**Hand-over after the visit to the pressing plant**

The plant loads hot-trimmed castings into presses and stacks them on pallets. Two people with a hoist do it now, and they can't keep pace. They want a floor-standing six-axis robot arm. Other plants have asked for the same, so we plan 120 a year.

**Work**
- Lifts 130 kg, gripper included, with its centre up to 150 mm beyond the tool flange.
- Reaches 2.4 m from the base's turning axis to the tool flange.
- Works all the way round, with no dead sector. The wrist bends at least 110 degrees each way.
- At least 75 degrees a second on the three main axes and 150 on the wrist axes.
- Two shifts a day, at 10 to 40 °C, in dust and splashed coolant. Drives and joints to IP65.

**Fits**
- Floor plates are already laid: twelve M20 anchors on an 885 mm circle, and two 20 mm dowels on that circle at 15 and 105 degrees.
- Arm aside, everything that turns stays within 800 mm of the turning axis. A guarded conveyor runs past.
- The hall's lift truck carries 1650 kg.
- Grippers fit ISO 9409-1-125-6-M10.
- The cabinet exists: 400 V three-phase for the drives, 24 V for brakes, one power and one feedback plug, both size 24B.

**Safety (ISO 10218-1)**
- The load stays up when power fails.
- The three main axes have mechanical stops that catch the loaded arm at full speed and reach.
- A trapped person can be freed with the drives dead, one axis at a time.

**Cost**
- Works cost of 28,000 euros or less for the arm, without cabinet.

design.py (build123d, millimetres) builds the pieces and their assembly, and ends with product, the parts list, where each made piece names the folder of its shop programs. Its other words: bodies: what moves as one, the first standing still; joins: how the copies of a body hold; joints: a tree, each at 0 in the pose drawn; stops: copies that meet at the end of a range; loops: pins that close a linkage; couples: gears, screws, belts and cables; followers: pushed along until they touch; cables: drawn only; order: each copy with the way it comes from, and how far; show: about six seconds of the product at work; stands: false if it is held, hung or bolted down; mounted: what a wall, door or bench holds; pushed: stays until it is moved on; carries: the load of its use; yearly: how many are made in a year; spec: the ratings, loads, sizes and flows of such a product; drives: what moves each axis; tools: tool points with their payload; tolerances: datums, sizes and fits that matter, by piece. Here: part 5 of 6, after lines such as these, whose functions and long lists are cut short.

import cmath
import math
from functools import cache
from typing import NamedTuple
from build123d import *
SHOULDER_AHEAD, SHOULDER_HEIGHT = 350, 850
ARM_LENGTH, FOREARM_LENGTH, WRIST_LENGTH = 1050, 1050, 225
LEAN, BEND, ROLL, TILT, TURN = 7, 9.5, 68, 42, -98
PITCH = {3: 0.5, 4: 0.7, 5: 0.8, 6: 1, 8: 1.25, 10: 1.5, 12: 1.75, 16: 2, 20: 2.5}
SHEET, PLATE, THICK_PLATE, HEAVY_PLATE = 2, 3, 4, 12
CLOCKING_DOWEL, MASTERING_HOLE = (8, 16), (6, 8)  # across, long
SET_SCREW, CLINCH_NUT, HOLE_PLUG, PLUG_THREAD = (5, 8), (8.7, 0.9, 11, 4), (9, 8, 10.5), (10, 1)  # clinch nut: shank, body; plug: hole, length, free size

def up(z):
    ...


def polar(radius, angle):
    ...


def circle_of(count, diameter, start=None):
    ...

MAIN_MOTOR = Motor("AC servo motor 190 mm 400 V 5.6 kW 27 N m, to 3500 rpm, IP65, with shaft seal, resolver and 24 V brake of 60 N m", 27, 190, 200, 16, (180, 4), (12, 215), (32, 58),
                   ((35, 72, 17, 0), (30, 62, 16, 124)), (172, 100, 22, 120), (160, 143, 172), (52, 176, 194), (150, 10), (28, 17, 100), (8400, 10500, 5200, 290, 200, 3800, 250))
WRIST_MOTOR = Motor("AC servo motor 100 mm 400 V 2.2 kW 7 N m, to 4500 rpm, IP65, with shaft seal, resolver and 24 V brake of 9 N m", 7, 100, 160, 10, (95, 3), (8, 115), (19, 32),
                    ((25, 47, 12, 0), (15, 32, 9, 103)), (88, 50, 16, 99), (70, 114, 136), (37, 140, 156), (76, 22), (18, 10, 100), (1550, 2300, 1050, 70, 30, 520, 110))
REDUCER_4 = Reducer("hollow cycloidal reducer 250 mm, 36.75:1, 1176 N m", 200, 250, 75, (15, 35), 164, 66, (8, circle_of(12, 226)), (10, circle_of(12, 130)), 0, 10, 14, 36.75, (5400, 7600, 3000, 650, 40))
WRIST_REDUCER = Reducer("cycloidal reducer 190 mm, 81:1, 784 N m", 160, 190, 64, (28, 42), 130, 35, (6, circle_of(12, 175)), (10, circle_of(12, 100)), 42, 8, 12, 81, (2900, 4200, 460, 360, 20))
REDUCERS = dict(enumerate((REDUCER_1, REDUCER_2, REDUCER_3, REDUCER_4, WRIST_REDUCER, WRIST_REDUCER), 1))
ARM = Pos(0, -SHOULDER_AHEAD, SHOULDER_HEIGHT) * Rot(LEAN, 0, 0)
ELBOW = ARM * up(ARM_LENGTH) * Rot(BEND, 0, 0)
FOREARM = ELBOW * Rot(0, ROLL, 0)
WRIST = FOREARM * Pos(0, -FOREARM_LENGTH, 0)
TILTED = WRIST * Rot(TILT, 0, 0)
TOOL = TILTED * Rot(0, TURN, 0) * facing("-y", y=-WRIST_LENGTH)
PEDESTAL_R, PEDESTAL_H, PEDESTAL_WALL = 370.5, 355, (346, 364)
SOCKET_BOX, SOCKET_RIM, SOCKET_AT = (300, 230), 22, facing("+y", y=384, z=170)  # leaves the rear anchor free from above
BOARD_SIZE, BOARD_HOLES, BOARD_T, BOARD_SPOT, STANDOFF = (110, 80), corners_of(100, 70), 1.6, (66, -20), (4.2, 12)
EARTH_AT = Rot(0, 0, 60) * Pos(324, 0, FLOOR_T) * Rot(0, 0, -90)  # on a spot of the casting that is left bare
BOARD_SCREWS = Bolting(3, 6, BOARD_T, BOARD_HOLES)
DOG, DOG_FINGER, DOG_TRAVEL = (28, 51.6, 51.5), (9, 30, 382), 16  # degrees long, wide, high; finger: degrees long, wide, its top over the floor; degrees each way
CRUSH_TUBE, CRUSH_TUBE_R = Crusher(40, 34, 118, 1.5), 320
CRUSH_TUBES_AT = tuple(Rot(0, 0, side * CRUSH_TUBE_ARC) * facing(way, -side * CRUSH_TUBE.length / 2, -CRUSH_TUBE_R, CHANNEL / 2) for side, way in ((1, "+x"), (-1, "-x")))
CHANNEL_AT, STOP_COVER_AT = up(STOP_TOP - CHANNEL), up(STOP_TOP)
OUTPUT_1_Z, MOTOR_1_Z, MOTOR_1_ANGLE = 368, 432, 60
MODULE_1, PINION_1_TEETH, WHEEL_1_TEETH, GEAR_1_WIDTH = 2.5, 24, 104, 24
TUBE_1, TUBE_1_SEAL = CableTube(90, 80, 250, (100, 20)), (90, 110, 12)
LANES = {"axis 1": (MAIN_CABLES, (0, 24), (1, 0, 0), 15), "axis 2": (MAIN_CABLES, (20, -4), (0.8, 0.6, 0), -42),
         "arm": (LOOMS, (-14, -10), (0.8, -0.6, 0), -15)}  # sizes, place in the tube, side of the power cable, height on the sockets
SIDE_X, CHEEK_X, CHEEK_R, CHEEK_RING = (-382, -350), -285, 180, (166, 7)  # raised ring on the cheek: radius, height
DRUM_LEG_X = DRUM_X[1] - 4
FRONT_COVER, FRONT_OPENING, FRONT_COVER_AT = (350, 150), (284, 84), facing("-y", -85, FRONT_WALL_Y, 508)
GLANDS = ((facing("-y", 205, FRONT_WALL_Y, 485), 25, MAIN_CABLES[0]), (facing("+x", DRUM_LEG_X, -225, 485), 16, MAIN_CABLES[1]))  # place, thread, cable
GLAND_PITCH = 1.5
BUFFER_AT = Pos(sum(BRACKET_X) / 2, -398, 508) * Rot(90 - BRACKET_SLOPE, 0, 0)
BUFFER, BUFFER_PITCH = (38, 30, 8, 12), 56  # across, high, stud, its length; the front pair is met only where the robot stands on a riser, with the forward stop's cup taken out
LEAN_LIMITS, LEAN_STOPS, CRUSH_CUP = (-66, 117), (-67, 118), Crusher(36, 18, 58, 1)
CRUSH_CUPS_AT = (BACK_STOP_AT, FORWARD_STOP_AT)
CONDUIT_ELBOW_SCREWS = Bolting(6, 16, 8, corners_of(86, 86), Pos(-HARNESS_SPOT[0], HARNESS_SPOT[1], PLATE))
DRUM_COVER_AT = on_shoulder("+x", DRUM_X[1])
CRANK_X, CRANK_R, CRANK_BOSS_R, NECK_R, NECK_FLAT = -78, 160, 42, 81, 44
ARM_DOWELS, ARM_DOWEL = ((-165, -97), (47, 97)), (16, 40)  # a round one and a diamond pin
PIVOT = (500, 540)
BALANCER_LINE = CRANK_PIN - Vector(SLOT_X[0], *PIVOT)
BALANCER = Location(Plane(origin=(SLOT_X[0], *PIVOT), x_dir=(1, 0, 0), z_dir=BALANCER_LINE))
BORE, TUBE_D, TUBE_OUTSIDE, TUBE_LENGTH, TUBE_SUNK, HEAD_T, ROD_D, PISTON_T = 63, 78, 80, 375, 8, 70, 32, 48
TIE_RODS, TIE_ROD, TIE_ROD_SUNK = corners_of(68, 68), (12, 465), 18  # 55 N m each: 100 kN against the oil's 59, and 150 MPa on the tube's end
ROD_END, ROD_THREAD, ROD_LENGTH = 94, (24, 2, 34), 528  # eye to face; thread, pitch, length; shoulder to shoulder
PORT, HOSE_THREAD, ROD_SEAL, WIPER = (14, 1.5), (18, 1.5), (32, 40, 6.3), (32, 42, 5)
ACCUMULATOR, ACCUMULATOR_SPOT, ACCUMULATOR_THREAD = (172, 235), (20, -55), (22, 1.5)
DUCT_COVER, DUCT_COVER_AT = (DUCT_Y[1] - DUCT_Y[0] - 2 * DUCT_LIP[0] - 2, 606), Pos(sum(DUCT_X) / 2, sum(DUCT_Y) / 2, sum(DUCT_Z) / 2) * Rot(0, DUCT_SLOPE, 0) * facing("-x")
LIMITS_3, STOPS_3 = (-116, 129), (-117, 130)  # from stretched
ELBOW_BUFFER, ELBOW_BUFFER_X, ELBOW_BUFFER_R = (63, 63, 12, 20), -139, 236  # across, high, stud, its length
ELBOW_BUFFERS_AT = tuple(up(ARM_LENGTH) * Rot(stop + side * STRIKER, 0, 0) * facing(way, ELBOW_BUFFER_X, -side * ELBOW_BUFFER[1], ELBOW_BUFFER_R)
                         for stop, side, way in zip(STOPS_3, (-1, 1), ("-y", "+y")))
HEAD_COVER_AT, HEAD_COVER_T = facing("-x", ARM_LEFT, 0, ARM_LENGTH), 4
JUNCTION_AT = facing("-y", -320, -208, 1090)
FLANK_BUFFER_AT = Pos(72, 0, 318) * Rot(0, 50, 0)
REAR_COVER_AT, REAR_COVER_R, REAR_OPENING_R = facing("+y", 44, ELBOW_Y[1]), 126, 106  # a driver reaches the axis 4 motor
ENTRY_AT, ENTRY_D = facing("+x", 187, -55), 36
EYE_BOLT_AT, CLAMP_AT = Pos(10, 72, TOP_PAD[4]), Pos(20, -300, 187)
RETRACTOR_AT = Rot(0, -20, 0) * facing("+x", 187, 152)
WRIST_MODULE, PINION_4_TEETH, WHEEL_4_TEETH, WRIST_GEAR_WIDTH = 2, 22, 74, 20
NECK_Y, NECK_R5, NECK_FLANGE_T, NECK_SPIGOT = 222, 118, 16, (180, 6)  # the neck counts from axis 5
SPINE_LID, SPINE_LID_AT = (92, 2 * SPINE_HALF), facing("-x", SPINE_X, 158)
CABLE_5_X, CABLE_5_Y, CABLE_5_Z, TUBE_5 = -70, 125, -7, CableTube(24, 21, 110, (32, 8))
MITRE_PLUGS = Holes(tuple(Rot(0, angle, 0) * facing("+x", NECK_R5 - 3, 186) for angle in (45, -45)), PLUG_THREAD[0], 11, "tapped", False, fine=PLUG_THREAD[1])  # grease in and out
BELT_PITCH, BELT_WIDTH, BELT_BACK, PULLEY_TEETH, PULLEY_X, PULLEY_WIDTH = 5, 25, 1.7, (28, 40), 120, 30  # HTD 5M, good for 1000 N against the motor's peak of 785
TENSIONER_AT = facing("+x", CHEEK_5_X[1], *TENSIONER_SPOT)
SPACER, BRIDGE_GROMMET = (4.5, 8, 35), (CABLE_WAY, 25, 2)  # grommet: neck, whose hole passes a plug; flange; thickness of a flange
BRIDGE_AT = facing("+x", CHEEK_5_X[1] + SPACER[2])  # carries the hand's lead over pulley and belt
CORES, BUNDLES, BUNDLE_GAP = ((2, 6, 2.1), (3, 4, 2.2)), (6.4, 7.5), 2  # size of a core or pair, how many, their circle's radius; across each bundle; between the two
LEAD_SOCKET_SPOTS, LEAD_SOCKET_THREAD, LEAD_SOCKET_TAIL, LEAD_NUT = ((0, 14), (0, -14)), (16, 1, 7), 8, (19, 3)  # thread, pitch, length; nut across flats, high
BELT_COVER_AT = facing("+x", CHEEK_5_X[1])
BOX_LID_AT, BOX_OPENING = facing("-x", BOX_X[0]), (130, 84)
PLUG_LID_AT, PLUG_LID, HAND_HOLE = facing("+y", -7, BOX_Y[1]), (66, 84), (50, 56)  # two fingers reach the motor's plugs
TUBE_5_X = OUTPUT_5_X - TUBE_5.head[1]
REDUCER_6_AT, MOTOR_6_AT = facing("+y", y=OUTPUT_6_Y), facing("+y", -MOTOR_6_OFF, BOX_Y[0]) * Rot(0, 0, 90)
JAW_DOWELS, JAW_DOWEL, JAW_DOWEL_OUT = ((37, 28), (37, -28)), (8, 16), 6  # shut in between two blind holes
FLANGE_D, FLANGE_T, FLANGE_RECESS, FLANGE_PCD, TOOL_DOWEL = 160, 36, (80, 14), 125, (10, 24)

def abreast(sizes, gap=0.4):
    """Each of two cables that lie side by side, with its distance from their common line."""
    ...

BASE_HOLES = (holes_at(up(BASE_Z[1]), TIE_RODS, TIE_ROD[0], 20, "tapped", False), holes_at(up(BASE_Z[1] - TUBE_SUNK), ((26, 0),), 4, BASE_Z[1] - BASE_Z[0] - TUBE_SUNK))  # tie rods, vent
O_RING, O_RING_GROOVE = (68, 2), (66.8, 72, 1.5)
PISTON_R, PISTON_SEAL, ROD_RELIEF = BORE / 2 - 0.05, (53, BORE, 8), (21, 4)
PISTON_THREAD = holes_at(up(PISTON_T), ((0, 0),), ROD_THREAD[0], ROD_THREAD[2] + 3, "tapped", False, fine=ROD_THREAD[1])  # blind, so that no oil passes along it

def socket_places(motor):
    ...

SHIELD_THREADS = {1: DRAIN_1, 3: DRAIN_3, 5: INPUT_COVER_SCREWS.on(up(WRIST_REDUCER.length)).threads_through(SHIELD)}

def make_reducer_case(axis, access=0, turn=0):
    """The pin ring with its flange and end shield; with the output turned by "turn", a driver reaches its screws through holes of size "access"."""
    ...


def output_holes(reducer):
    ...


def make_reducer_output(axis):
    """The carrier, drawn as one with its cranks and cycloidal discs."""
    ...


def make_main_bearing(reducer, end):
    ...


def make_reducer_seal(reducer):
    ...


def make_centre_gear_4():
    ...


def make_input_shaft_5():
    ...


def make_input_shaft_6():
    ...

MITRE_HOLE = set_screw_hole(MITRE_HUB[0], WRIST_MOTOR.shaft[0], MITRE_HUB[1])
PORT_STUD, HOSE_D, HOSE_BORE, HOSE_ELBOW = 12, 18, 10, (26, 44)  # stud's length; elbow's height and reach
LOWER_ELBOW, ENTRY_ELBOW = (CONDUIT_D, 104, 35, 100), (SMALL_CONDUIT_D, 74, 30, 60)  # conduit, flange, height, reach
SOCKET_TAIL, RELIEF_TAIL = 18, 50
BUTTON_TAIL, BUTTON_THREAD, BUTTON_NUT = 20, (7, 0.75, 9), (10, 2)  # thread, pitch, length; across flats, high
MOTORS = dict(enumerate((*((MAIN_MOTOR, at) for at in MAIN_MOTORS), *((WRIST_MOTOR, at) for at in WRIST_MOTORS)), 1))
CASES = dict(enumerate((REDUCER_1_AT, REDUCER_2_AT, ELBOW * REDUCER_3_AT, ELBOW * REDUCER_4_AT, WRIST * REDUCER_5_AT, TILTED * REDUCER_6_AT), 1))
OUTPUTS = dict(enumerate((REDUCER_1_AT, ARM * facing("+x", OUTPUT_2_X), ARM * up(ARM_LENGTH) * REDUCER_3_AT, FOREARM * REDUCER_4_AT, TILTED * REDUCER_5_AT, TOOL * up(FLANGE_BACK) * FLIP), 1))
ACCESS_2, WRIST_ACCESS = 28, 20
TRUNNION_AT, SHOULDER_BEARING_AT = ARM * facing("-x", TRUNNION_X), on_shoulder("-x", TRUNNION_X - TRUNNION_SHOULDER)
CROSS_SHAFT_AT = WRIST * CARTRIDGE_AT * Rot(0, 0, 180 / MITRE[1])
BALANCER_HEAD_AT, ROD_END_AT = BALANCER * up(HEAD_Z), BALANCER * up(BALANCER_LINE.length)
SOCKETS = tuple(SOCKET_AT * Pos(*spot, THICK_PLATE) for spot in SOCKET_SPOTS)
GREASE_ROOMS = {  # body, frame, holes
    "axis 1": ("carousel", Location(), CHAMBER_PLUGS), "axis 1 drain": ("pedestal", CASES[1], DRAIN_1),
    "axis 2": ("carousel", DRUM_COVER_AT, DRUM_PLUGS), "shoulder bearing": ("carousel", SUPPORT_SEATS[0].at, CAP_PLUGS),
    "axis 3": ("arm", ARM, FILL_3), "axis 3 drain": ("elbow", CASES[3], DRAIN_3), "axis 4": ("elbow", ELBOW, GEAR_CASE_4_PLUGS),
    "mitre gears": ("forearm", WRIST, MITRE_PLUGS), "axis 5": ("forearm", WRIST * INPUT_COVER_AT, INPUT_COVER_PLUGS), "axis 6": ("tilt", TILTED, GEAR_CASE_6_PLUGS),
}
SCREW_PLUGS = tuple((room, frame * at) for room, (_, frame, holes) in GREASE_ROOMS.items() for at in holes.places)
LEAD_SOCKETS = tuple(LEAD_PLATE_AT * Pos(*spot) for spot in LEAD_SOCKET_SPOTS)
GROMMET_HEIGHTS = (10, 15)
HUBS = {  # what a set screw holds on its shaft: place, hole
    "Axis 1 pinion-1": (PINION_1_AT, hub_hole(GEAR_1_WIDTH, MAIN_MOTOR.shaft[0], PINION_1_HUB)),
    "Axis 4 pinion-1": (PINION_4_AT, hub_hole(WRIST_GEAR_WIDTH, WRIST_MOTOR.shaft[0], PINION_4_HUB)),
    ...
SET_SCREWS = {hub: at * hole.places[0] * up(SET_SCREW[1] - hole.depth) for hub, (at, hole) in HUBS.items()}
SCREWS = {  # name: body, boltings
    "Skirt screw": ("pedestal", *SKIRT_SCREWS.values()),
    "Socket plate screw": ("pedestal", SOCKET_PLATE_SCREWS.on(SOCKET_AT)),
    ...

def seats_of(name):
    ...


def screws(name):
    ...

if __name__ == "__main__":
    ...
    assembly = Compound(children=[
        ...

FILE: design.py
        CASES[4] * make_reducer_case(4),  # Axis 4 reducer case-1
        OUTPUTS[4] * make_reducer_output(4),  # Axis 4 reducer output-1
        CASES[4] * make_centre_gear_4(),  # Axis 4 reducer input-1
        CASES[4] * make_main_bearing(REDUCER_4, 0),  # Axis 4 reducer front bearing-1
        CASES[4] * make_main_bearing(REDUCER_4, 1),  # Axis 4 reducer rear bearing-1
        CASES[4] * make_reducer_seal(REDUCER_4),  # Axis 4 reducer seal-1
        CASES[5] * make_reducer_case(5, WRIST_ACCESS, TILT),  # Axis 5 reducer case-1
        OUTPUTS[5] * make_reducer_output(5),  # Axis 5 reducer output-1
        CASES[5] * make_input_shaft_5(),  # Axis 5 reducer input-1
        CASES[5] * make_main_bearing(WRIST_REDUCER, 0),  # Axis 5 reducer front bearing-1
        CASES[5] * make_main_bearing(WRIST_REDUCER, 1),  # Axis 5 reducer rear bearing-1
        CASES[5] * make_reducer_seal(WRIST_REDUCER),  # Axis 5 reducer seal-1
        CASES[6] * make_reducer_case(6, WRIST_ACCESS, TURN),  # Axis 6 reducer case-1
        OUTPUTS[6] * make_reducer_output(6),  # Axis 6 reducer output-1
        CASES[6] * make_input_shaft_6(),  # Axis 6 reducer input-1
        CASES[6] * make_main_bearing(WRIST_REDUCER, 0),  # Axis 6 reducer front bearing-1
        CASES[6] * make_main_bearing(WRIST_REDUCER, 1),  # Axis 6 reducer rear bearing-1
        CASES[6] * make_reducer_seal(WRIST_REDUCER),  # Axis 6 reducer seal-1
        *[at * screw for at, screw in screws("Skirt screw")],  # Skirt screw
        *[at * screw for at, screw in screws("Socket plate screw")],  # Socket plate screw
        *[at * screw for at, screw in screws("Socket screw")],  # Socket screw
        *[at * screw for at, screw in screws("Board screw")],  # Board screw
        *[at * screw for at, screw in screws("Earth screw")],  # Earth screw
        *[at * screw for at, screw in screws("Stop cover screw")],  # Stop cover screw
        *[at * screw for at, screw in screws("Crush tube screw")],  # Crush tube screw
        *[at * screw for at, screw in screws("Axis 1 case screw")],  # Axis 1 case screw
        *[at * screw for at, screw in screws("Axis 1 output screw")],  # Axis 1 output screw
        *[at * screw for at, screw in screws("Axis 1 motor screw")],  # Axis 1 motor screw
        *[at * screw for at, screw in screws("Axis 2 case screw")],  # Axis 2 case screw
        *[at * screw for at, screw in screws("Drum cover screw")],  # Drum cover screw
        *[at * screw for at, screw in screws("Axis 2 motor screw")],  # Axis 2 motor screw
        *[at * screw for at, screw in screws("Bearing cap screw")],  # Bearing cap screw
        *[at * screw for at, screw in screws("Crush cup screw")],  # Crush cup screw
        *[at * screw for at, screw in screws("Valve block screw")],  # Valve block screw
        *[at * screw for at, screw in screws("Pivot pin screw")],  # Pivot pin screw
        *[at * screw for at, screw in screws("Side lid screw")],  # Side lid screw
        *[at * screw for at, screw in screws("Front cover screw")],  # Front cover screw
        *[at * screw for at, screw in screws("Lower elbow screw")],  # Lower elbow screw
        *[at * screw for at, screw in screws("Axis 2 output screw")],  # Axis 2 output screw
        *[at * screw for at, screw in screws("Trunnion screw")],  # Trunnion screw
        *[at * screw for at, screw in screws("Retainer screw")],  # Retainer screw
        *[at * screw for at, screw in screws("Crank pin screw")],  # Crank pin screw
        *[at * screw for at, screw in screws("Foot screw")],  # Foot screw
        *[at * screw for at, screw in screws("Axis 3 output screw")],  # Axis 3 output screw
        *[at * screw for at, screw in screws("Axis 3 motor screw")],  # Axis 3 motor screw
        *[at * screw for at, screw in screws("Head cover screw")],  # Head cover screw
        *[at * screw for at, screw in screws("Duct cover screw")],  # Duct cover screw
        *[at * screw for at, screw in screws("Junction screw")],  # Junction screw
        *[at * screw for at, screw in screws("Axis 3 case screw")],  # Axis 3 case screw
        *[at * screw for at, screw in screws("Ring screw")],  # Ring screw
        *[at * screw for at, screw in screws("Axis 4 case screw")],  # Axis 4 case screw
        *[at * screw for at, screw in screws("Axis 4 motor screw")],  # Axis 4 motor screw
        *[at * screw for at, screw in screws("Rear cover screw")],  # Rear cover screw
        *[at * screw for at, screw in screws("Entry elbow screw")],  # Entry elbow screw
        *[at * screw for at, screw in screws("Conduit clamp screw")],  # Conduit clamp screw
        *[at * screw for at, screw in screws("Retractor screw")],  # Retractor screw
        *[at * screw for at, screw in screws("Axis 4 output screw")],  # Axis 4 output screw
        *[at * screw for at, screw in screws("Neck screw")],  # Neck screw
        *[at * screw for at, screw in screws("Axis 5 motor screw")],  # Axis 5 motor screw
        *[at * screw for at, screw in screws("Cartridge screw")],  # Cartridge screw
        *[at * screw for at, screw in screws("Axis 5 case screw")],  # Axis 5 case screw
        *[at * screw for at, screw in screws("Tensioner screw")],  # Tensioner screw
        *[at * screw for at, screw in screws("Input cover screw")],  # Input cover screw
        *[at * screw for at, screw in screws("Lead bridge screw")],  # Lead bridge screw
        *[at * screw for at, screw in screws("Lead plate screw")],  # Lead plate screw
        *[at * screw for at, screw in screws("Belt cover screw")],  # Belt cover screw
        *[at * screw for at, screw in screws("Spine lid screw")],  # Spine lid screw
        *[at * screw for at, screw in screws("Axis 5 output screw")],  # Axis 5 output screw
        *[at * screw for at, screw in screws("Axis 6 motor screw")],  # Axis 6 motor screw
        *[at * screw for at, screw in screws("Jaw screw")],  # Jaw screw
        *[at * screw for at, screw in screws("Box lid screw")],  # Box lid screw
        *[at * screw for at, screw in screws("Plug lid screw")],  # Plug lid screw
        *[at * screw for at, screw in screws("Axis 6 case screw")],  # Axis 6 case screw
        *[at * screw for at, screw in screws("Axis 6 output screw")],  # Axis 6 output screw
        *[at * screw for at, screw in screws("Tool plate screw")],  # Tool plate screw
    ])


# ================================================================ Pieces
RED, BLACK, SILVER = "#a81c24 paint", "black paint", "#b9bcbe paint"
IRON, DUCTILE, CAST_ALUMINIUM, ALUMINIUM, SHEET_STEEL = "cast iron", "ductile iron", "aluminium A356", "aluminium 6061-T6", "steel DC01"
C45, ALLOY_STEEL, GEAR_STEEL, MILD_STEEL = "steel C45", "alloy steel 42CrMo4", "case-hardening steel 16MnCr5", "structural steel S355"
TUBE_ALUMINIUM, SOFT_ALUMINIUM = "aluminium 6063-T6", "aluminium 1050-H14"
BEARING = ("bearing steel 100Cr6", "steel")
RETRACTOR_UNIT = "spring retractor, 40 N over 800 mm of cord, with a split collar for conduit of size 29"
MOTOR_PARTS = {"housing": (ALUMINIUM, BLACK), "stator": ("copper", "copper"), "rotor": (C45, "steel"), "front bearing": BEARING, "rear bearing": BEARING, "brake": (C45, "blackened steel"),
               "resolver": ("copper", "copper")}
REDUCER_PARTS = {"case": (DUCTILE, "blackened steel"), "output": (ALLOY_STEEL, "steel"), "input": (GEAR_STEEL, "steel"), "front bearing": BEARING, "rear bearing": BEARING,
                 "seal": ("rubber NBR", "black rubber")}


def xyz(vector):
    return [round(value, 4) for value in Vector(vector)]


def spot(frame, *point):
    return xyz((frame * Pos(*point)).position)


def heading(frame, *way):
    return xyz(((frame * Pos(*way)).position - frame.position).normalized())


def thread(d, pitch, z0, z1, male=True):
    return [{"male": male, "d": d, "pitch": pitch, "from": [0, 0, z0], "to": [0, 0, z1]}]


def threads_of(holes):
    return [{"male": False, "d": holes.d, "pitch": holes.pitch, "from": spot(at, 0, 0, 0), "to": spot(at, 0, 0, -holes.depth)} for at in holes.places if holes.kind == "tapped"]


def made(material, finish, *names, **more):
    return {name: {"folder": name.lower().replace(" ", "_"), "material": material, "finish": finish, **more} for name in names}


def bought(what, material, finish, grams, threads=()):
    return {"bought": what, "material": material, "finish": finish, "grams": round(grams, 1), **({"threads": threads} if threads else {})}


def steel(what, grams, threads=(), finish="steel"):
    return bought(what, C45, finish, grams, threads)


def rubber(what, grams):
    return bought(what, "rubber NBR", "black rubber", grams)


def polyamide(what, grams, threads=()):
    return bought(what, "PA6", "black plastic", grams, threads)


def reducer_threads(axis, part):
    holes = {"output": output_holes(REDUCERS[axis]), "case": SHIELD_THREADS.get(axis)}.get(part)
    return threads_of(holes) if holes else []


def standard_screw(name):
    bolting = SCREWS[name][1]
    return {"bought": f"{'ISO7380' if bolting.button else 'ISO4762'} M{bolting.size}x{bolting.length}", "finish": "zinc steel" if bolting.button else "blackened steel"}


pieces = {
    **made(IRON, RED, "Pedestal"),
    **made(DUCTILE, RED, "Carousel", "Foot", "Lower arm"),
    **made(CAST_ALUMINIUM, RED, "Drum cover", "Elbow housing", "Axis 4 gear case", "Forearm tube"),
    **made(CAST_ALUMINIUM, SILVER, "Wrist housing", "Belt cover", "Tilting body", "Axis 6 gear case"),
    **made(SHEET_STEEL, RED, "Long skirt", "Short skirt", "Socket plate", "Side lid", "Front cover", "Duct cover", "Head cover", "Rear cover"),
    **made("aluminium 5052-H32", "aluminium", "Spine lid", "Box lid"),
    **made(ALUMINIUM, "#34363a paint", "Guard ring"),
    **made(ALUMINIUM, BLACK, "Valve block"),
    **made(C45, "blackened steel", "Axis 1 cable tube", "Axis 4 cable tube"),
    **made(MILD_STEEL, "blackened steel", "Balancer tube"),
    **made(C45, "blackened steel", "Trunnion", "Bearing cap", "Balancer head", "Bearing cartridge"),
    **made(C45, "blackened steel", "Balancer base", threads=threads_of(BASE_HOLES[0])),
    **made(IRON, "steel", "Balancer piston", threads=threads_of(PISTON_THREAD)),
    **made(ALLOY_STEEL, "chrome", "Balancer rod", threads=thread(*ROD_THREAD[:2], -ROD_RELIEF[1], -ROD_THREAD[2]) + thread(*ROD_THREAD[:2], ROD_LENGTH + ROD_RELIEF[1], ROD_LENGTH + ROD_THREAD[2])),
    **made(ALLOY_STEEL, "steel", "Balancer pin", "Cross shaft", "Output flange"),
    **made(GEAR_STEEL, "steel", "Axis 1 pinion", "Axis 4 pinion", "Axis 6 gear"),
    **made(C45, "zinc steel", "Tool plate"),
    **made("FR4", "green plastic", "Brake board"),
    **made(SHEET_STEEL, "zinc steel", "Retainer"),
    **made(C45, "blackened steel", "Axis 5 cable tube"),
    **made(C45, "zinc steel", "Centring plug"),
    **made(ALLOY_STEEL, "blackened steel", "Stop dog"),
    **made(MILD_STEEL, "zinc steel", "Stop cover"),
    **made(ALUMINIUM, "aluminium", "Input cover"),
    **made("aluminium 5052-H32", "aluminium", "Plug lid", "Lead bridge", "Lead plate"),
    **made(TUBE_ALUMINIUM, "aluminium", "Crush tube"),
    **made(SOFT_ALUMINIUM, "aluminium", "Crush cup"),
    **{f"{size} motor {part}": bought(motor.name, *look, grams)
       for size, motor in (("Main", MAIN_MOTOR), ("Wrist", WRIST_MOTOR)) for (part, look), grams in zip(MOTOR_PARTS.items(), motor.grams)},
    **{f"Axis {axis} reducer {part}": bought(reducer.name + {5: ", hollow input", 6: ", solid input"}.get(axis, ""), *look, grams, reducer_threads(axis, part))
       for axis, reducer in REDUCERS.items() for (part, look), grams in zip(REDUCER_PARTS.items(), reducer.grams[:4] + reducer.grams[3:])},
    "Main motor plug": bought("angled motor plug M23, keyed, 630 V 30 A", "zinc", "zinc steel", 130),
    "Wrist motor plug": bought("angled motor plug M15, keyed, 630 V 14 A", "zinc", "zinc steel", 35),
    "Axis 6 motor plug": bought("straight motor plug M15, keyed, 630 V 14 A", "zinc", "zinc steel", 25),
    "Lead socket": bought("panel socket M15, keyed, 630 V 14 A, with thread M16 x 1", "zinc", "zinc steel", 22, thread(*LEAD_SOCKET_THREAD[:2], 0, LEAD_SOCKET_THREAD[2])),
    "Lead socket nut": steel("panel nut M16 x 1", 2.5, thread(*LEAD_SOCKET_THREAD[:2], 0, LEAD_NUT[1], False), "zinc steel"),
    "Power socket": bought("bulkhead socket size 24B with modular insert and strain relief, 500 V 40 A", "aluminium A380", "grey paint", 380),
    "Feedback socket": bought("bulkhead socket size 24B with shielded signal insert and strain relief, 50 V 5 A", "aluminium A380", "grey paint", 380),
    "Brake release button": polyamide("push button 7 mm, normally open, 24 V 2 A", 4, thread(*BUTTON_THREAD[:2], 0, -BUTTON_THREAD[2])),
    "Button nut": steel("panel nut M7 x 0.75", 0.8, thread(*BUTTON_THREAD[:2], BUTTON_NUT[1], 0, False), "zinc steel"),
    "Earth lug": bought("ring terminal M6, 6 mm2", "copper", "zinc steel", 3),
    "Standoff": {"bought": f"STANDOFF M{BOARD_SCREWS.size}x{STANDOFF[1]}"},
    "Clinch nut": {"bought": f"CLINCH M{CONDUIT_ELBOW_SCREWS.size}"},
    "Set screw": {"bought": "ISO4026 M{}x{}".format(*SET_SCREW), "finish": "blackened steel"},
    "Shoulder bearing outer ring": bought("spherical roller bearing 23024", *BEARING, 2000),
    "Shoulder bearing inner ring": bought("spherical roller bearing 23024", *BEARING, 2200),
    "Shaft bearing outer ring": bought("deep groove ball bearing 6004-2RS C3", *BEARING, 35),
    "Shaft bearing inner ring": bought("deep groove ball bearing 6004-2RS C3", *BEARING, 34),
    "Shoulder seal": rubber("lip seal DIN 3760 135 x 165 x 12 NBR", 90),
    "Forearm seal": rubber("lip seal DIN 3760 250 x 270 x 10 NBR", 110),
    "Axis 1 tube seal": rubber("lip seal DIN 3760 90 x 110 x 12 NBR", 45),
    "Axis 4 tube seal": rubber("lip seal DIN 3760 45 x 60 x 8 NBR", 12),
    "Axis 5 tube seal": rubber("sealing ring 24 x 30 x 4 NBR", 2),
    "Axis 5 input seal": rubber("lip seal DIN 3760 45 x 58 x 7 NBR", 10),
    "Cross shaft seal": rubber("lip seal DIN 3760 25 x 37 x 7 NBR", 6),
    "Wear sleeve": bought("shaft sleeve for a 250 lip seal, hard and plunge-ground, 249 x 250 x 16", "stainless steel 304", "steel", 49),
    "Mitre gear": bought("hardened mitre gear, module 2.5, 20 teeth, bore 19", GEAR_STEEL, "steel", 215, threads_of(MITRE_HOLE)),
    "Motor shim pack": steel("pack of keyed shim rings 19 x 30", 16),
    "Shaft shim pack": steel("pack of shim rings DIN 988 19 x 26", 10),
    "Small pulley": steel("timing pulley HTD 28-5M-25, bore 19", 270, threads_of(HUBS["Small pulley-1"][1])),
    "Large pulley": steel("timing pulley HTD 40-5M-25, bore 40", 390, threads_of(HUBS["Large pulley-1"][1])),
    "Toothed belt": bought("high-performance timing belt HTD 525-5M-25", "rubber CR", "black rubber", 50),
    "Tensioner hub": steel("eccentric tension roller 30 x 28 on sealed needle bearings", 62),
    "Tensioner roller": steel("eccentric tension roller 30 x 28 on sealed needle bearings", 95),
    "Key": steel("parallel key DIN 6885 A 6 x 6 x 16", 4),
    "Arm dowel": {"bought": "ISO2338 {}x{}".format(*ARM_DOWEL)},
    "Jaw dowel": {"bought": "ISO2338 {}x{}".format(*JAW_DOWEL)},
    "Tool dowel": {"bought": "ISO2338 {}x{}".format(*TOOL_DOWEL)},
    "Clocking dowel": {"bought": "ISO2338 {}x{}".format(*CLOCKING_DOWEL)},
    "Arm diamond pin": steel("diamond locating pin {} x {}, hardened and ground, with a press-fit shank".format(*ARM_DOWEL), 51),
    "Forearm diamond pin": steel("diamond locating pin {} x {}, hardened and ground, with a press-fit shank".format(*CLOCKING_DOWEL), 5),
    "Axis 4 output washer": {"bought": "ISO7089 M10", "finish": "zinc steel"},
    "Neck washer": {"bought": "ISO7089 M10", "finish": "zinc steel"},
    "Spacer": bought("spacer sleeve 4.5 x 8 x 35", ALUMINIUM, "aluminium", 3),
    "Tie rod": {"bought": "ROD M{}x{}".format(*TIE_ROD)},
    "Tie rod nut": {"bought": f"ISO7040 M{TIE_ROD[0]}"},
    "Tube O-ring": {"bought": "ORING {}x{}".format(*O_RING)},
    "Rod seal": rubber("hydraulic rod seal 32 x 40 x 6.3 NBR, 250 bar", 4),
    "Rod wiper": rubber("rod wiper 32 x 42 x 5, NBR in a steel case", 8),
    "Piston seal": rubber("hydraulic piston seal 63 x 53 x 8 NBR, 250 bar", 9),
    "Rod bush": bought("flanged plain bush 32 x 40 x 20", "phosphor bronze", "bronze", 95),
    "Eye bush": bought("self-lubricating plain bush 25 x 32 x 35", "phosphor bronze", "bronze", 95),
    "Rod end": steel("maintenance-free hydraulic rod end with clamp screws, bore 25, M24 x 2", 850, thread(*ROD_THREAD[:2], -ROD_END, ROD_THREAD[2] + 3 - ROD_END, False), "blackened steel"),
    "Circlip": bought("circlip DIN 471 20 x 1.2", "spring steel", "blackened steel", 1.3) | {"flexible": True},
    "Accumulator": steel("diaphragm accumulator 2 l, 250 bar, nitrogen", 6500, thread(*ACCUMULATOR_THREAD, 0, -16), BLACK),
    "Pressure gauge": steel("pressure gauge 63 mm, 250 bar", 230, thread(*PORT, 0, -PORT_STUD), BLACK),
    "Pressure switch": steel("pressure switch M14 x 1.5, 400 bar, two contacts 24 V 2 A that open under 60 bar", 120, thread(*PORT, 0, -PORT_STUD), "blackened steel"),
    "Filling valve": steel("test coupling with check valve M14 x 1.5, 400 bar", 90, thread(*PORT, 0, -PORT_STUD), "blackened steel"),
    "Burst plug": steel("bursting disc plug M14 x 1.5, opens at 250 bar", 35, thread(*PORT, 0, -PORT_STUD), "zinc steel"),
    "Hose elbow": steel("swivel hose elbow M18 x 1.5, 315 bar", 160, thread(*HOSE_THREAD, 0, -PORT_STUD), "zinc steel"),
    "Grease plug": steel("screw plug DIN 908 M10 x 1", 6, thread(*PLUG_THREAD, 0, -8), "zinc steel"),
    "Hole plug": bought("sealing plug for a 9 mm hole, NBR, painted over", "rubber NBR", RED, 0.7),
    "Eye bolt": steel("eye bolt DIN 580 M8", 60, thread(8, PITCH[8], 0, -13), "zinc steel"),
    "Buffer": bought("rubber buffer 38 x 30 with stud M8", "rubber NR", "black rubber", 55, thread(BUFFER[2], PITCH[BUFFER[2]], 0, -BUFFER[3])),
    "Elbow buffer": bought("polyurethane buffer 63 x 63, 95 Shore A, with stud M12", "TPU", "#a81c24 plastic", 320, thread(ELBOW_BUFFER[2], PITCH[ELBOW_BUFFER[2]], 0, -ELBOW_BUFFER[3])),
    "Blanking cap": rubber("blanking cap for a 25 mm hole, NBR", 18),
    "Flanged cap": rubber("blanking cap with a square flange for a 25 mm hole, NBR", 21),
    "Harness grommet": rubber("split multiple cable grommet for an 80 bore, NBR", 110),
    "Wrist grommet": rubber("split double cable grommet for a 21 bore, NBR", 8),
    "Bridge grommet": rubber("split double panel grommet for a 21 hole, NBR", 3),
    "Power gland": polyamide("cable gland M25 x 1.5, for 9 to 17 mm", 15, thread(GLANDS[0][1], GLAND_PITCH, 0, -10)),
    "Feedback gland": polyamide("cable gland M16 x 1.5, for 4.5 to 10 mm", 7, thread(GLANDS[1][1], GLAND_PITCH, 0, -10)),
    "Lower conduit elbow": polyamide("flanged conduit elbow, size 48", 280),
    "Entry conduit elbow": polyamide("flanged conduit elbow, size 29", 85),
    "Conduit junction": polyamide("flanged conduit distributor that opens lengthwise, size 48 to 29", 150),
    "Conduit clamp": polyamide("gliding conduit holder, size 29", 20),
    "Retractor": steel(RETRACTOR_UNIT, 420, finish=BLACK),
    "Conduit collar": polyamide(RETRACTOR_UNIT, 12),
    **{name: standard_screw(name) for name in SCREWS},
}


# ================================================================ Bodies and joints
def one(*names):
    return [f"{name}-1" for name in names]


def copies(name, first=1, last=None):
    return [f"{name}-{k}" for k in range(first, (last or len(seats_of(name))) + 1)]


def motor_parts(axis, *parts):
    return [f"{'Main' if axis < 4 else 'Wrist'} motor {part}-{(axis - 1) % 3 + 1}" for part in parts or MOTOR_PARTS]


def reducer_parts(axis, *parts):
    return one(*(f"Axis {axis} reducer {part}" for part in parts or REDUCER_PARTS))


def plugs(axis):
    first = 2 * ((axis - 1) % 3) + 1 if axis < 6 else 1
    return copies("Main motor plug" if axis < 4 else "Wrist motor plug" if axis < 6 else "Axis 6 motor plug", first, first + 1)


def motor_frame(axis):
    return motor_parts(axis, *(part for part in MOTOR_PARTS if part != "rotor")) + plugs(axis)


def reducer_case(axis):
    return reducer_parts(axis, "case", "front bearing", "rear bearing", "seal")


def set_screw(hub):
    return f"Set screw-{list(HUBS).index(hub) + 1}"


def grease_plugs(*rooms):
    return [f"Grease plug-{k}" for k, (room, _) in enumerate(SCREW_PLUGS, 1) if room in rooms]


def washers(name):
    return copies(f"{name} washer", last=len(seats_of(f"{name} screw")))


def screws_on(body, members):
    return ([copy for name, (on, *_) in SCREWS.items() if on == body for copy in copies(name)] + [set_screw(hub) for hub in members if hub in HUBS]
            + grease_plugs(*(room for room, (on, *_) in GREASE_ROOMS.items() if on == body)))


LID_CAPS = one("Blanking cap") + copies("Flanged cap", last=2)
bodies = {
    "pedestal": one("Pedestal", "Long skirt", "Short skirt", "Socket plate", "Power socket", "Feedback socket", "Brake board", "Earth lug", "Stop cover") + copies("Standoff", last=4)
    + copies("Brake release button", last=6) + copies("Button nut", last=6) + reducer_case(1) + one("Axis 1 tube seal"),
    "dog": one("Stop dog") + copies("Crush tube", last=2),
    "carousel": one("Carousel", "Axis 1 cable tube", "Harness grommet", "Side lid", "Front cover", "Drum cover", "Bearing cap", "Shoulder bearing outer ring", "Shoulder seal", "Power gland", "Feedback gland",
                    "Lower conduit elbow", "Balancer pin", "Valve block", "Accumulator", "Pressure gauge", "Pressure switch", "Filling valve", "Burst plug") + ["Hose elbow-2"] + copies("Crush cup", last=2)
    + copies("Hole plug", last=6) + copies("Clinch nut", last=4) + copies("Buffer", last=2) + LID_CAPS + reducer_parts(1, "output") + motor_frame(1) + reducer_case(2) + motor_frame(2),
    "arm": one("Foot", "Trunnion", "Retainer", "Shoulder bearing inner ring", "Lower arm", "Duct cover", "Head cover", "Conduit junction") + ["Balancer pin-2", "Buffer-3"]
    + one("Arm dowel", "Arm diamond pin") + copies("Elbow buffer", last=2) + copies("Hole plug", 7, 10) + copies("Hole plug", 14, 15) + reducer_parts(2, "output") + reducer_parts(3, "output") + motor_frame(3),
    "elbow": one("Elbow housing", "Rear cover", "Eye bolt", "Conduit clamp", "Retractor", "Conduit collar", "Entry conduit elbow", "Axis 4 gear case", "Forearm seal", "Axis 4 tube seal", "Clocking dowel")
    + ["Blanking cap-2"] + copies("Hole plug", 11, 13) + reducer_case(3) + reducer_case(4) + motor_frame(4),
    "forearm": one("Forearm tube", "Axis 4 cable tube", "Wrist housing", "Spine lid", "Bearing cartridge", "Toothed belt", "Tensioner hub", "Wrist grommet", "Belt cover", "Wear sleeve", "Cross shaft seal",
                   "Input cover", "Axis 5 input seal", "Lead bridge", "Bridge grommet", "Lead plate", "Forearm diamond pin") + copies("Spacer", last=4) + ["Clocking dowel-2"]
    + copies("Lead socket", last=2) + copies("Lead socket nut", last=2) + copies("Axis 6 motor plug", 3, 4)
    + washers("Axis 4 output") + washers("Neck") + copies("Shaft bearing outer ring", last=2) + reducer_parts(4, "output") + reducer_case(5) + motor_frame(5),
    "tilt": one("Tilting body", "Axis 5 cable tube", "Box lid", "Plug lid", "Axis 6 gear case", "Guard ring") + copies("Jaw dowel", last=2)
    + reducer_parts(5, "output") + reducer_case(6) + motor_frame(6),
    "flange": one("Output flange", "Tool dowel", "Centring plug", "Tool plate") + reducer_parts(6, "output"),
    "cylinder": one("Balancer base", "Eye bush", "Balancer tube", "Balancer head", "Tube O-ring", "Rod seal", "Rod bush", "Rod wiper", "Hose elbow")
    + copies("Tie rod", last=4) + copies("Tie rod nut", last=4),
    "piston": one("Balancer rod", "Balancer piston", "Piston seal", "Rod end"),
    "rotor 1": motor_parts(1, "rotor") + one("Axis 1 pinion"),
    "centre gear 1": reducer_parts(1, "input"),
    "rotor 2": motor_parts(2, "rotor") + reducer_parts(2, "input"),
    "rotor 3": motor_parts(3, "rotor") + reducer_parts(3, "input"),
    "rotor 4": motor_parts(4, "rotor") + one("Axis 4 pinion"),
    "centre gear 4": reducer_parts(4, "input"),
    "rotor 5": motor_parts(5, "rotor") + one("Mitre gear", "Motor shim pack"),
    "cross shaft": one("Cross shaft", "Circlip", "Shaft shim pack", "Small pulley") + ["Mitre gear-2"] + copies("Key", last=2) + copies("Shaft bearing inner ring", last=2),
    "tensioner": one("Tensioner roller"),
    "input 5": reducer_parts(5, "input") + one("Large pulley", "Axis 5 tube seal"),
    "rotor 6": motor_parts(6, "rotor") + one("Axis 6 gear"),
    "input 6": reducer_parts(6, "input") + ["Axis 6 gear-2"],
}
bodies = {body: members + screws_on(body, members) for body, members in bodies.items()}

PRESSED = [
    *((copy, "Socket plate-1") for copy in copies("Standoff", last=4)),
    *((copy, "Side lid-1") for copy in copies("Clinch nut", last=4) + LID_CAPS), ("Blanking cap-2", "Elbow housing-1"),
    *((copy, f"{casting}-1") for casting, *run in (("Carousel", 1, 6), ("Lower arm", 7, 10), ("Axis 4 gear case", 11, 13), ("Lower arm", 14, 15)) for copy in copies("Hole plug", *run)),
    one("Arm dowel", "Foot"), one("Arm diamond pin", "Foot"), *((copy, "Tilting body-1") for copy in copies("Jaw dowel", last=2)),
    one("Tool dowel", "Output flange"),  # m6 in H7, and wetted with retaining compound as well
    one("Axis 1 tube seal", "Axis 1 reducer case"), one("Harness grommet", "Axis 1 cable tube"), one("Shoulder seal", "Carousel"), one("Shoulder bearing inner ring", "Trunnion"),
    one("Eye bush", "Balancer base"), one("Rod bush", "Balancer head"), one("Rod wiper", "Balancer head"),
    one("Forearm seal", "Axis 4 gear case"), one("Axis 4 tube seal", "Axis 4 gear case"), one("Wrist grommet", "Wrist housing"), one("Bridge grommet", "Lead bridge"),
    one("Wear sleeve", "Forearm tube"), one("Cross shaft seal", "Bearing cartridge"), one("Axis 5 input seal", "Input cover"), one("Axis 5 tube seal", "Axis 5 reducer input"),
    one("Clocking dowel", "Elbow housing"), one("Forearm diamond pin", "Forearm tube"), ("Clocking dowel-2", "Forearm tube-1"),
    *((copy, "Bearing cartridge-1") for copy in copies("Shaft bearing outer ring", last=2)), *((copy, "Cross shaft-1") for copy in copies("Shaft bearing inner ring", last=2)),
    *((plug, *motor_parts(axis, "housing")) for axis in MOTORS for plug in plugs(axis)),  # pushed on and locked by their coupling nuts
    *zip(copies("Axis 6 motor plug", 3, 4), copies("Lead socket", last=2)),  # likewise
]
GLUED = [one("Axis 1 cable tube", "Carousel"), one("Axis 4 cable tube", "Forearm tube"), one("Axis 5 cable tube", "Tilting body")]  # with retaining compound

X, Y, Z = (1, 0, 0), (0, 1, 0), (0, 0, 1)
LINKS = ("pedestal", "carousel", "arm", "elbow", "forearm", "tilt", "flange")
AXES = {  # frame, direction, pose, limits, degrees a second, ratios of the stages ahead of the reducer
    1: (Location(), Z, 0, (-185, 185), 100, (WHEEL_1_TEETH / PINION_1_TEETH,)),
    2: (ARM, X, LEAN, LEAN_LIMITS, 88, ()),
    3: (ELBOW, X, BEND + 90, LIMITS_3, 115, ()),
    4: (FOREARM, Y, ROLL, (-185, 185), 180, (WHEEL_4_TEETH / PINION_4_TEETH,)),
    5: (TILTED, X, TILT, (-123, 123), 170, (1, PULLEY_TEETH[1] / PULLEY_TEETH[0])),
    6: (TILTED, Y, TURN, (-360, 360), 219, (1,)),
}
REDUCER_SHARE, STAGE_SHARE, OVERLOAD = 0.8, 0.98, 2.5  # what a reducer and a stage pass on; peak over rated current
# The figures are the motors' alone: axis 2 moves the level arm with the help of its balancer.
RATED = {k: round(MOTORS[k][0].torque * REDUCERS[k].ratio * REDUCER_SHARE * math.prod(STAGE_SHARE * ratio for ratio in axis[-1])) for k, axis in AXES.items()}
MOTOR_LINKS = dict(enumerate(("carousel", "carousel", "arm", "elbow", "forearm", "tilt"), 1))
PIVOT_REACH = math.hypot(PIVOT[0] + SHOULDER_AHEAD, SHOULDER_HEIGHT - PIVOT[1])
STROKE = [round(abs(PIVOT_REACH - complex(*polar(CRANK_R, lean))) - BALANCER_LINE.length, 1) for lean in (0, AXES[2][3][1])]


def hinge(name, on, moves, frame, way=Z, **more):
    return {"name": name, "type": "hinge", "on": on, "moves": moves, "at": xyz(frame.position), "axis": heading(frame, *way), **more}


joints = [
    *(hinge(f"axis {k}", LINKS[k - 1], LINKS[k], frame, way, range=[limit - pose for limit in limits]) for k, (frame, way, pose, limits, *_) in AXES.items()),
    *(hinge(f"rotor {k}", MOTOR_LINKS[k], f"rotor {k}", at) for k, (_, at) in MOTORS.items()),
    hinge("centre gear 1", "carousel", "centre gear 1", up(OUTPUT_1_Z)),
    hinge("centre gear 4", "elbow", "centre gear 4", CASES[4]),
    hinge("cross shaft", "forearm", "cross shaft", CROSS_SHAFT_AT),
    hinge("tensioner", "forearm", "tensioner", WRIST * TENSIONER_AT),
    hinge("input 5", "forearm", "input 5", CASES[5]),
    hinge("input 6", "tilt", "input 6", CASES[6]),
    hinge("balancer pivot", "carousel", "cylinder", BALANCER, X),
    {"name": "balancer stroke", "type": "slide", "on": "cylinder", "moves": "piston", "at": xyz(BALANCER_HEAD_AT.position), "axis": heading(BALANCER, *Z), "range": STROKE},
    hinge("stop dog", "pedestal", "dog", CHANNEL_AT, range=[-DOG_TRAVEL, DOG_TRAVEL]),
]
stops = [
    *({"joint": "stop dog", "at": at, "between": [copy, "Pedestal-1"]} for at, copy in zip((DOG_TRAVEL, -DOG_TRAVEL), copies("Crush tube", last=2))),
    *({"joint": "axis 2", "at": lean - LEAN, "between": pair} for lean, pair in zip(LEAN_STOPS, (["Lower arm-1", "Crush cup-1"], ["Foot-1", "Crush cup-2"]))),
    *({"joint": "axis 3", "at": stop - AXES[3][2], "between": ["Elbow housing-1", copy]} for stop, copy in zip(STOPS_3, copies("Elbow buffer", last=2))),
]


def geared(follows, drive, ratio, follower, driver, **more):
    return {"follows": follows, "drive": drive, "ratio": ratio, "between": [follower, driver], **more}


couples = [
    *(geared(joint, f"axis {k}", -REDUCERS[k].ratio, *reducer_parts(k, "input", "case" if k in (1, 3) else "output"), unit=True)
      for k, joint in enumerate(("centre gear 1", "rotor 2", "rotor 3", "centre gear 4", "input 5", "input 6"), 1)),
    geared("rotor 1", "centre gear 1", -WHEEL_1_TEETH / PINION_1_TEETH, *one("Axis 1 pinion", "Axis 1 reducer input")),
    geared("rotor 4", "centre gear 4", -WHEEL_4_TEETH / PINION_4_TEETH, *one("Axis 4 pinion", "Axis 4 reducer input")),
    {"follows": "cross shaft", "drive": "input 5", "between": one("Small pulley", "Large pulley"), "belt": "Toothed belt-1"},
    {"follows": "tensioner", "drive": "input 5", "between": one("Tensioner roller", "Large pulley"), "belt": "Toothed belt-1", "crossed": True},
    geared("rotor 5", "cross shaft", -1, *copies("Mitre gear", last=2)),
    geared("rotor 6", "input 6", -1, *copies("Axis 6 gear", last=2)),
]


# ================================================================ Order of assembly
def put(members, frame, way, travel, **more):
    return {"put": members, "from": heading(frame, *way), "travel": travel, **more}

def first(*members):
    return {"put": list(members)}


def group(name, steps, frame, way, travel):
    return [{"group": name, "steps": steps}, put([f"@{name}"], frame, way, travel)]


def screw_in(*names, travel=0):
    """One step for each direction that the driver comes from."""
    steps = {}
    for name in names:
        bolting = SCREWS[name][1]
        for copy, seat in zip(copies(name), seats_of(name)):
            steps.setdefault((name, *heading(seat, *Z)), put([], seat, Z, travel or bolting.length + bolting.sunk + 5))["put"].append(copy)
    return list(steps.values())


def fit_each(name, places, travel):
    return [put([copy], at, Z, travel) for copy, at in zip(copies(name, last=len(places)), places)]


def fit_hub(hub, frame, way, travel):
    return [put([hub], frame, way, travel), put([set_screw(hub)], SET_SCREWS[hub], Z, 20)]


def fit_motor(axis, gear=None, *shims):
    motor, at = MOTORS[axis]
    onto = (at, BELOW, motor.shaft[1] + 10)
    steps = [first(*motor_parts(axis)), *(put([copy], *onto) for copy in shims), *(fit_hub(gear, *onto) if gear else ()), put(plugs(axis), at, Y, 20)]
    return [*group(f"motor {axis}", steps, at, Z, 260), *screw_in(f"Axis {axis} motor screw")]


def fit_reducer(axis, way):
    return [put(reducer_parts(axis), CASES[axis], way, 260), *screw_in(f"Axis {axis} case screw")]


def fit_cover(name, frame, travel=60):
    return [put(one(name), frame, Z, travel), *screw_in(f"{name} screw")]


WORLD, LEFT, AHEAD, BELOW = Location(), (-1, 0, 0), (0, -1, 0), (0, 0, -1)
order = [
    first("Pedestal-1"), *({"put": one(name), "path": [[0, 0, 20], [0, -EARTH_AT.position.Y, 0], [0, 0, PEDESTAL_H]]} for name in ("Earth lug", "Earth screw")),
    put(one("Long skirt", "Short skirt"), WORLD, Z, 360), *screw_in("Skirt screw"),
    *group("socket plate", [first("Socket plate-1"), put(copies("Standoff", last=4) + one("Power socket", "Feedback socket") + copies("Brake release button", last=6), SOCKET_AT, Z, 60),
                            put(one("Brake board") + copies("Button nut", last=6), SOCKET_AT, BELOW, 30), *screw_in("Socket screw", "Board screw")], SOCKET_AT, Z, 80),
    *screw_in("Socket plate screw"),
    *group("axis 1 reducer", [first(*reducer_parts(1)), put(one("Axis 1 tube seal") + grease_plugs("axis 1 drain"), WORLD, BELOW, 20)], WORLD, Z, 260), *screw_in("Axis 1 case screw"),
    *group("dog", [first("Stop dog-1"), *fit_each("Crush tube", CRUSH_TUBES_AT, 20), *screw_in("Crush tube screw", travel=CRUSH_TUBE.length + 20)], WORLD, Z, 70), *fit_cover("Stop cover", WORLD),
    put(one("Carousel"), WORLD, Z, 100), *screw_in("Axis 1 output screw"), put(copies("Hole plug", last=6), WORLD, Z, 15),
    put(one("Axis 1 cable tube") + grease_plugs("axis 1"), WORLD, Z, 260), put(one("Harness grommet"), WORLD, Z, 20), *fit_motor(1, "Axis 1 pinion-1"),
    put(one("Shoulder seal"), WORLD, LEFT, 120), *fit_each("Crush cup", CRUSH_CUPS_AT, 20), *screw_in("Crush cup screw", travel=CRUSH_CUP.length + 20),
    *group("arm", [first("Foot-1"), put(one("Arm dowel", "Arm diamond pin"), ARM, Z, 30), put(one("Lower arm"), ARM, Z, 30), *screw_in("Foot screw"),
                   put(copies("Hole plug", 7, 10), ARM, X, 15), put(copies("Hole plug", 14, 15), ARM, AHEAD, 15)], WORLD, (0, -2, 1), 700),  # from the front and above, past the boss of the forward stop
    *fit_reducer(2, Z), *screw_in("Axis 2 output screw"),
    put(one("Trunnion"), WORLD, LEFT, 130), *screw_in("Trunnion screw"),
    put(one("Shoulder bearing outer ring", "Shoulder bearing inner ring"), WORLD, LEFT, 100), *fit_cover("Retainer", TRUNNION_AT), *fit_cover("Bearing cap", TRUNNION_AT),
    *fit_cover("Drum cover", DRUM_COVER_AT), *fit_motor(2), put(grease_plugs("axis 2"), WORLD, X, 30), put(grease_plugs("shoulder bearing"), WORLD, LEFT, 15),
    *fit_each("Elbow buffer", [ARM * at for at in ELBOW_BUFFERS_AT], 25),
    *group("balancer", [
        first("Balancer head-1"), *(put(one(name), BALANCER, BELOW, 70) for name in ("Rod seal", "Rod bush", "Tube O-ring")), put(one("Rod wiper"), BALANCER, Z, 15),
        *group("piston", [first("Balancer piston-1"), {"put": one("Piston seal"), "in_place": "opened"}, put(one("Balancer rod"), BALANCER, Z, 45)], BALANCER, BELOW, 340),
        put(one("Balancer tube"), BALANCER, BELOW, TUBE_LENGTH + 10),
        *group("base", [first("Balancer base-1"), put(one("Eye bush"), BALANCER, X, 70)], BALANCER, BELOW, 20),
        put(copies("Tie rod", last=4), BALANCER, Z, TIE_ROD[1] + 10), put(copies("Tie rod nut", last=4), BALANCER, Z, 30), put(one("Rod end"), BALANCER, Z, 45), put(one("Hose elbow"), BALANCER, LEFT, 20),
    ], BALANCER, Y, 300),
    put(copies("Balancer pin", last=2), WORLD, X, 125), *screw_in("Pivot pin screw", "Crank pin screw"),
    *group("valve block", [first("Valve block-1"), put(one("Filling valve"), WORLD, Y, 20), put(one("Burst plug"), WORLD, AHEAD, 20), put(["Hose elbow-2"], WORLD, X, 20)], WORLD, Z, 300),
    *screw_in("Valve block screw"), put(one("Pressure switch"), WORLD, Z, 25), put(one("Accumulator", "Pressure gauge"), WORLD, Z, 25),
    *group("elbow", [first("Elbow housing-1"), *fit_reducer(3, BELOW), put(grease_plugs("axis 3 drain"), ELBOW, X, 15), put(one("Clocking dowel"), ELBOW, AHEAD, 15)], ELBOW, X, 120),
    *screw_in("Axis 3 output screw"), put(grease_plugs("axis 3"), ARM, LEFT, 15), *fit_motor(3),
    *group("axis 4 drive", [first("Axis 4 gear case-1"), *fit_reducer(4, BELOW), put(one("Forearm seal") + copies("Hole plug", 11, 13), ELBOW, AHEAD, 20),
                            put(one("Axis 4 tube seal") + grease_plugs("axis 4"), ELBOW, Y, 20), *fit_motor(4, "Axis 4 pinion-1")], ELBOW, AHEAD, 260), *screw_in("Ring screw"),
    *group("forearm", [first("Forearm tube-1"), put(one("Axis 4 cable tube", "Wear sleeve", "Forearm diamond pin"), FOREARM, Y, 40), put(["Clocking dowel-2"], FOREARM, AHEAD, 15)], FOREARM, AHEAD, 160),
    put(washers("Axis 4 output"), FOREARM, AHEAD, 20), *screw_in("Axis 4 output screw"),
    *group("wrist", [
        first("Wrist housing-1"),
        *group("cartridge", [
            first("Cross shaft-1"), put(one("Shaft bearing outer ring", "Shaft bearing inner ring"), WRIST, LEFT, 50),
            *group("sealed cartridge", [first("Bearing cartridge-1"), put(one("Cross shaft seal"), WRIST, LEFT, 30)], WRIST, X, 110),
            put(["Shaft bearing outer ring-2", "Shaft bearing inner ring-2"], WRIST, X, 50), put(one("Circlip"), WRIST, X, 35), put(one("Shaft shim pack"), WRIST, LEFT, 35),
            put(copies("Key", last=2), CROSS_SHAFT_AT, Y, 10), *fit_hub("Mitre gear-2", WRIST, LEFT, 30), *fit_hub("Small pulley-1", WRIST, X, 30),
        ], WRIST, X, 120), *screw_in("Cartridge screw"), *fit_motor(5, "Mitre gear-1", "Motor shim pack-1"), *fit_reducer(5, Z),
        *(put([copy], WRIST * at, Z, 15) for copy, at in zip(grease_plugs("mitre gears"), MITRE_PLUGS.places)), put(copies("Spacer", 3, 4), WRIST, Y, 40),
        *group("lead plate", [first("Lead plate-1"), put(copies("Lead socket", last=2), WRIST, AHEAD, 20), put(copies("Lead socket nut", last=2), WRIST, Y, 20)], WRIST, Y, 20),
        *screw_in("Lead plate screw"), put(copies("Axis 6 motor plug", 3, 4), WRIST, Y, 15),
    ], WRIST, AHEAD, 190), put(washers("Neck"), WRIST, AHEAD, 20), *screw_in("Neck screw"),
    *group("hand", [
        first("Axis 6 gear case-1"), *fit_motor(6, "Axis 6 gear-1"), put(grease_plugs("axis 6"), TILTED, Z, 20),
        *group("tilting body", [first("Tilting body-1"), put(copies("Jaw dowel", last=2), TILTED, AHEAD, 20), put(one("Axis 5 cable tube"), TILTED, X, 30)], TILTED, Y, 180), *screw_in("Jaw screw"),
        *fit_cover("Plug lid", TILTED * PLUG_LID_AT),
        *group("axis 6 reducer", [first(*reducer_parts(6)), put(one("Output flange"), TOOL, Z, 20), *screw_in("Axis 6 output screw"), *fit_hub("Axis 6 gear-2", TILTED, Y, 40)], TOOL, Z, 90),
        put(one("Guard ring"), TOOL, Z, 80), *screw_in("Axis 6 case screw"),
    ], WRIST, LEFT, 260), *screw_in("Axis 5 output screw"),
    *group("input cover", [first("Input cover-1"), put(one("Axis 5 input seal") + grease_plugs("axis 5"), WRIST, X, 15)], WRIST, X, 50), *screw_in("Input cover screw"),
    put(one("Axis 5 tube seal", "Wrist grommet"), WRIST, X, 40), *fit_hub("Large pulley-1", WRIST, X, 40),
    {"put": one("Toothed belt"), "in_place": "wound"},  # an endless belt, slipped over the pulleys while it is slack
    put(one("Tensioner hub", "Tensioner roller"), WRIST, X, 40), *screw_in("Tensioner screw"),
    put(copies("Spacer", last=2), WRIST, X, 40), *group("lead bridge", [first("Lead bridge-1"), put(one("Bridge grommet"), WRIST, X, 10)], WRIST, X, 20), *screw_in("Lead bridge screw"),
    *fit_cover("Belt cover", WRIST * BELT_COVER_AT), *fit_cover("Spine lid", WRIST * SPINE_LID_AT), *fit_cover("Box lid", TILTED * BOX_LID_AT),
    put(one("Tool dowel", "Centring plug"), TOOL, Z, 20), *fit_cover("Tool plate", TOOL),
    *fit_cover("Rear cover", ELBOW * REAR_COVER_AT), *fit_cover("Conduit clamp", ELBOW * CLAMP_AT), put(one("Eye bolt"), ELBOW, Z, 20), put(["Blanking cap-2"], ELBOW, BELOW, 20),
    put(one("Entry conduit elbow"), ELBOW, X, 20), *screw_in("Entry elbow screw"), put(one("Retractor", "Conduit collar"), ELBOW * RETRACTOR_AT, Z, 60), *screw_in("Retractor screw"),
    *fit_cover("Head cover", ARM * HEAD_COVER_AT), *fit_cover("Duct cover", ARM * DUCT_COVER_AT), put(one("Conduit junction"), ARM, AHEAD, 40), *screw_in("Junction screw"),
    *group("side lid", [first("Side lid-1"), put(copies("Clinch nut", last=4), WORLD, X, 10)], WORLD, LEFT, 60), *screw_in("Side lid screw"),
    put(one("Lower conduit elbow") + LID_CAPS, WORLD, LEFT, 20), *screw_in("Lower elbow screw"),
    *fit_cover("Front cover", FRONT_COVER_AT), *(put(one(name), at, Z, 15) for name, (at, *_) in zip(("Power gland", "Feedback gland"), GLANDS)),
    put(copies("Buffer", last=2), BUFFER_AT, Z, 20), put(["Buffer-3"], ARM * FLANK_BUFFER_AT, Z, 20),
]


FRAMES = {"pedestal": WORLD, "carousel": WORLD, "cylinder": WORLD, "arm": ARM, "elbow": ELBOW, "forearm": WRIST, "tilt": TILTED}


def station(body, frame, point, way):
    return [body, spot(frame, *point), heading(frame, *way)]


def cable(d, *stations, finish="black rubber"):
    return {"d": d, "finish": finish, "through": [station(body, FRAMES[body], point, way) if isinstance(point, tuple) else [body, point, way] for body, point, way in stations]}


def pair(sizes, way, socket_height=None, axis=None, apart=((), ())):
    """A power and a feedback cable side by side. A row of the way is a body, a point, a heading, and the side on which the power cable lies; "apart" is where each runs on alone."""
    for k, (d, shift) in enumerate(abreast(sizes)):
        stations = [(body, tuple(Vector(point) + Vector(side).normalized() * shift), along) for body, point, along, side in way] + list(apart[k])
        if socket_height is not None:
            stations[:0] = [station("pedestal", SOCKETS[k], (0, socket_height, -z), BELOW) for z in (SOCKET_TAIL, RELIEF_TAIL)]
        if axis:
            motor, at = MOTORS[axis]
            size, plug = motor.plug[0], at * socket_places(motor)[k]
            stations.append(station(MOTOR_LINKS[axis], plug, (0, 1.5 * size, size + 1), AHEAD))
        yield cable(d, *stations, finish=("orange plastic", "green plastic")[k] if axis != 2 else "black rubber")


def slack_loop(low):
    """A loose half turn under the axis 1 reducer: with it, 1.3 m of each cable share the 185 degrees either way."""
    return [("pedestal", (*polar(r, a), low), (*polar(1, a - 90), 0), (*polar(1, a), 0)) for r, a in ((200, 10), (200, -70), (190, -150))]


def through_axis_1(place):
    return [("carousel", (*place, z), Z) for z in (MOTOR_1_Z - TUBE_1.length + 5, MOTOR_1_Z + GROMMET_HEIGHTS[0])]


def from_sockets(lane, low, way, axis=None, apart=((), ())):
    """A pair that runs under the reducer at the height "low", and up through axis 1."""
    sizes, place, side, socket_height = LANES[lane]
    return pair(sizes, (*slack_loop(low), *((*row, side) for row in through_axis_1(place)), *way), socket_height, axis, apart)


def hand_lead():
    """Loose fine-stranded power cores and screened pairs from the sockets behind the neck to motor 6. They are gripped on the bridge and in the plugs, and twist only on the 160 mm between:
    123 degrees strain a pair of 3 mm there as much as 290 degrees a metre do a torsion cable of 8."""
    top, grip = BRIDGE_AT.position.X + SHEET + BRIDGE_GROMMET[2], BRIDGE_AT.position.X - BRIDGE_GROMMET[2]
    way = ((CABLE_5_X, NECK_Y + NECK_SPIGOT[1], CABLE_5_Z, AHEAD), (CABLE_5_X, CABLE_5_Y + WELL_BEND, CABLE_5_Z, AHEAD), (CABLE_5_X + WELL_BEND, CABLE_5_Y, CABLE_5_Z, X), (top, CABLE_5_Y, CABLE_5_Z, X),
           (top + BRIDGE_BEND, CABLE_5_Y - BRIDGE_BEND, CABLE_5_Z, AHEAD), (top + BRIDGE_BEND, BRIDGE_BEND, 0, AHEAD), (top, 0, 0, LEFT), (grip, 0, 0, LEFT))
    for k, ((size, count, radius), (_, shift)) in enumerate(zip(CORES, abreast(BUNDLES, BUNDLE_GAP))):
        outlet, plug = (LEAD_SOCKETS[k] * up(-LEAD_SOCKET_TAIL)).position, (MOTOR_6_AT * socket_places(WRIST_MOTOR)[k] * up(1.5 * WRIST_MOTOR.plug[0])).position
        rows = (("forearm", outlet, AHEAD), *(("forearm", Vector(x, y, z + shift), along) for x, y, z, along in way), ("tilt", Vector(TUBE_5_X, 0, shift), LEFT), ("tilt", plug, LEFT))
        for u, v in circle_of(count, 2 * radius):
            yield cable(size, *((body, tuple(point + Vector(Z).cross(Vector(along)) * u + (0, 0, v)), along) for body, point, along in rows), finish=("orange plastic", "green plastic")[k])


def along_axis_4(z):
    return (*(("elbow", (x, ENTRY_Y, z - 5), LEFT, AHEAD) for x in ENTRY_X), ("elbow", (55, -110, z - 72), (-0.6, -0.8, 0), (0.8, -0.6, 0)),
            ("elbow", (0, -232, z), AHEAD, X), ("forearm", (0, FOREARM_LENGTH - 410, z), AHEAD, X))


(GLAND_X, _, GLAND_Z), (_, SIDE_GLAND_Y, _) = (at.position for at, *_ in GLANDS)
JUNCTION_SPOT, ENTRY_X, ENTRY_Y = JUNCTION_AT.position, (200, 165), ENTRY_AT.position.Y
CONDUIT_X = SIDE_X[0] - PLATE - LOWER_ELBOW[2]
WELL_BEND, BRIDGE_BEND = 26, 12

# 400 V three-phase, 12 kVA, feeds the six servo drives in the cabinet; their outputs come in at socket 1.
#   Axes 1 to 3: 12 A rated, 30 A peak, each on 4 x 2.5 mm2. Axes 4 to 6: 4 A rated, 10 A peak, each on 4 x 0.75 mm2.
#   The earth contact of socket 1 is wired to the pedestal. The links that carry motors are earthed by those motors' earth cores.
# 24 V, 10 A, from the cabinet comes in at socket 1 for the brakes: 1.3 A on axes 1 to 3, 0.5 A on axes 4 to 6.
#   Each drive's brake contact passes the brake board, which quenches the coil at 40 V so that the brake sets at once, and runs as a pair in the power cable. A button on the socket plate can feed it by hand,
#   but only while the cabinet's key switch gives the buttons their 24 V, with the drives off.
# Resolvers (7 V, 10 kHz) and winding sensors run in the feedback cables, four screened pairs of 0.14 mm2 to a motor, through socket 2 to the drives' inputs. The screens are earthed at the drives.
# The two-channel stop circuit is in the cabinet: the drives slow the arm, the brake rail opens so that the springs set the brakes, and then the contactors drop (stop category 1).
#   The two contacts of the balancer's pressure switch lie in it, through socket 2.
# Each plug grips its cable in a gland of its own. The small conduit slides in its holder, and takes up to 590 from the loop on the far side; the retractor draws that back.
# The hand's lead is a finished one, plugged at both ends. Its plugs of 18 pass every hole of 21, the power plug first; the split grommets go on afterwards.
cables = [
    *from_sockets("axis 1", 115, (("carousel", (-20, 45, 600), (-0.1, 0.3, 1), X), ("carousel", (-32, 125, 675), Y, X)), 1),
    *from_sockets("axis 2", 50, (("carousel", (58, -61, GLAND_Z + 10), (0.55, -0.83, 0), (-0.83, -0.55, 0)),), 2, (
        (("carousel", (165, -228, GLAND_Z), (0.55, -0.83, 0)), ("carousel", (GLAND_X, -320, GLAND_Z), AHEAD), ("carousel", (GLAND_X, -378, GLAND_Z), AHEAD), ("carousel", (262, -432, 470), (1, 0, -0.4)),
         ("carousel", (335, -365, 440), (0.3, 1, 0)), ("carousel", (436, -260, 560), (0.4, 0.25, 1)), ("carousel", (526, -226, 770), Z)),
        (("carousel", (165, -195, GLAND_Z), (0.7, -0.7, 0)), *(("carousel", (x, SIDE_GLAND_Y, GLAND_Z), X) for x in (DRUM_LEG_X - 30, DRUM_LEG_X + 24)),
         ("carousel", (452, -240, 560), (0.6, 0, 1)), ("carousel", (538, -226, 770), Z)))),
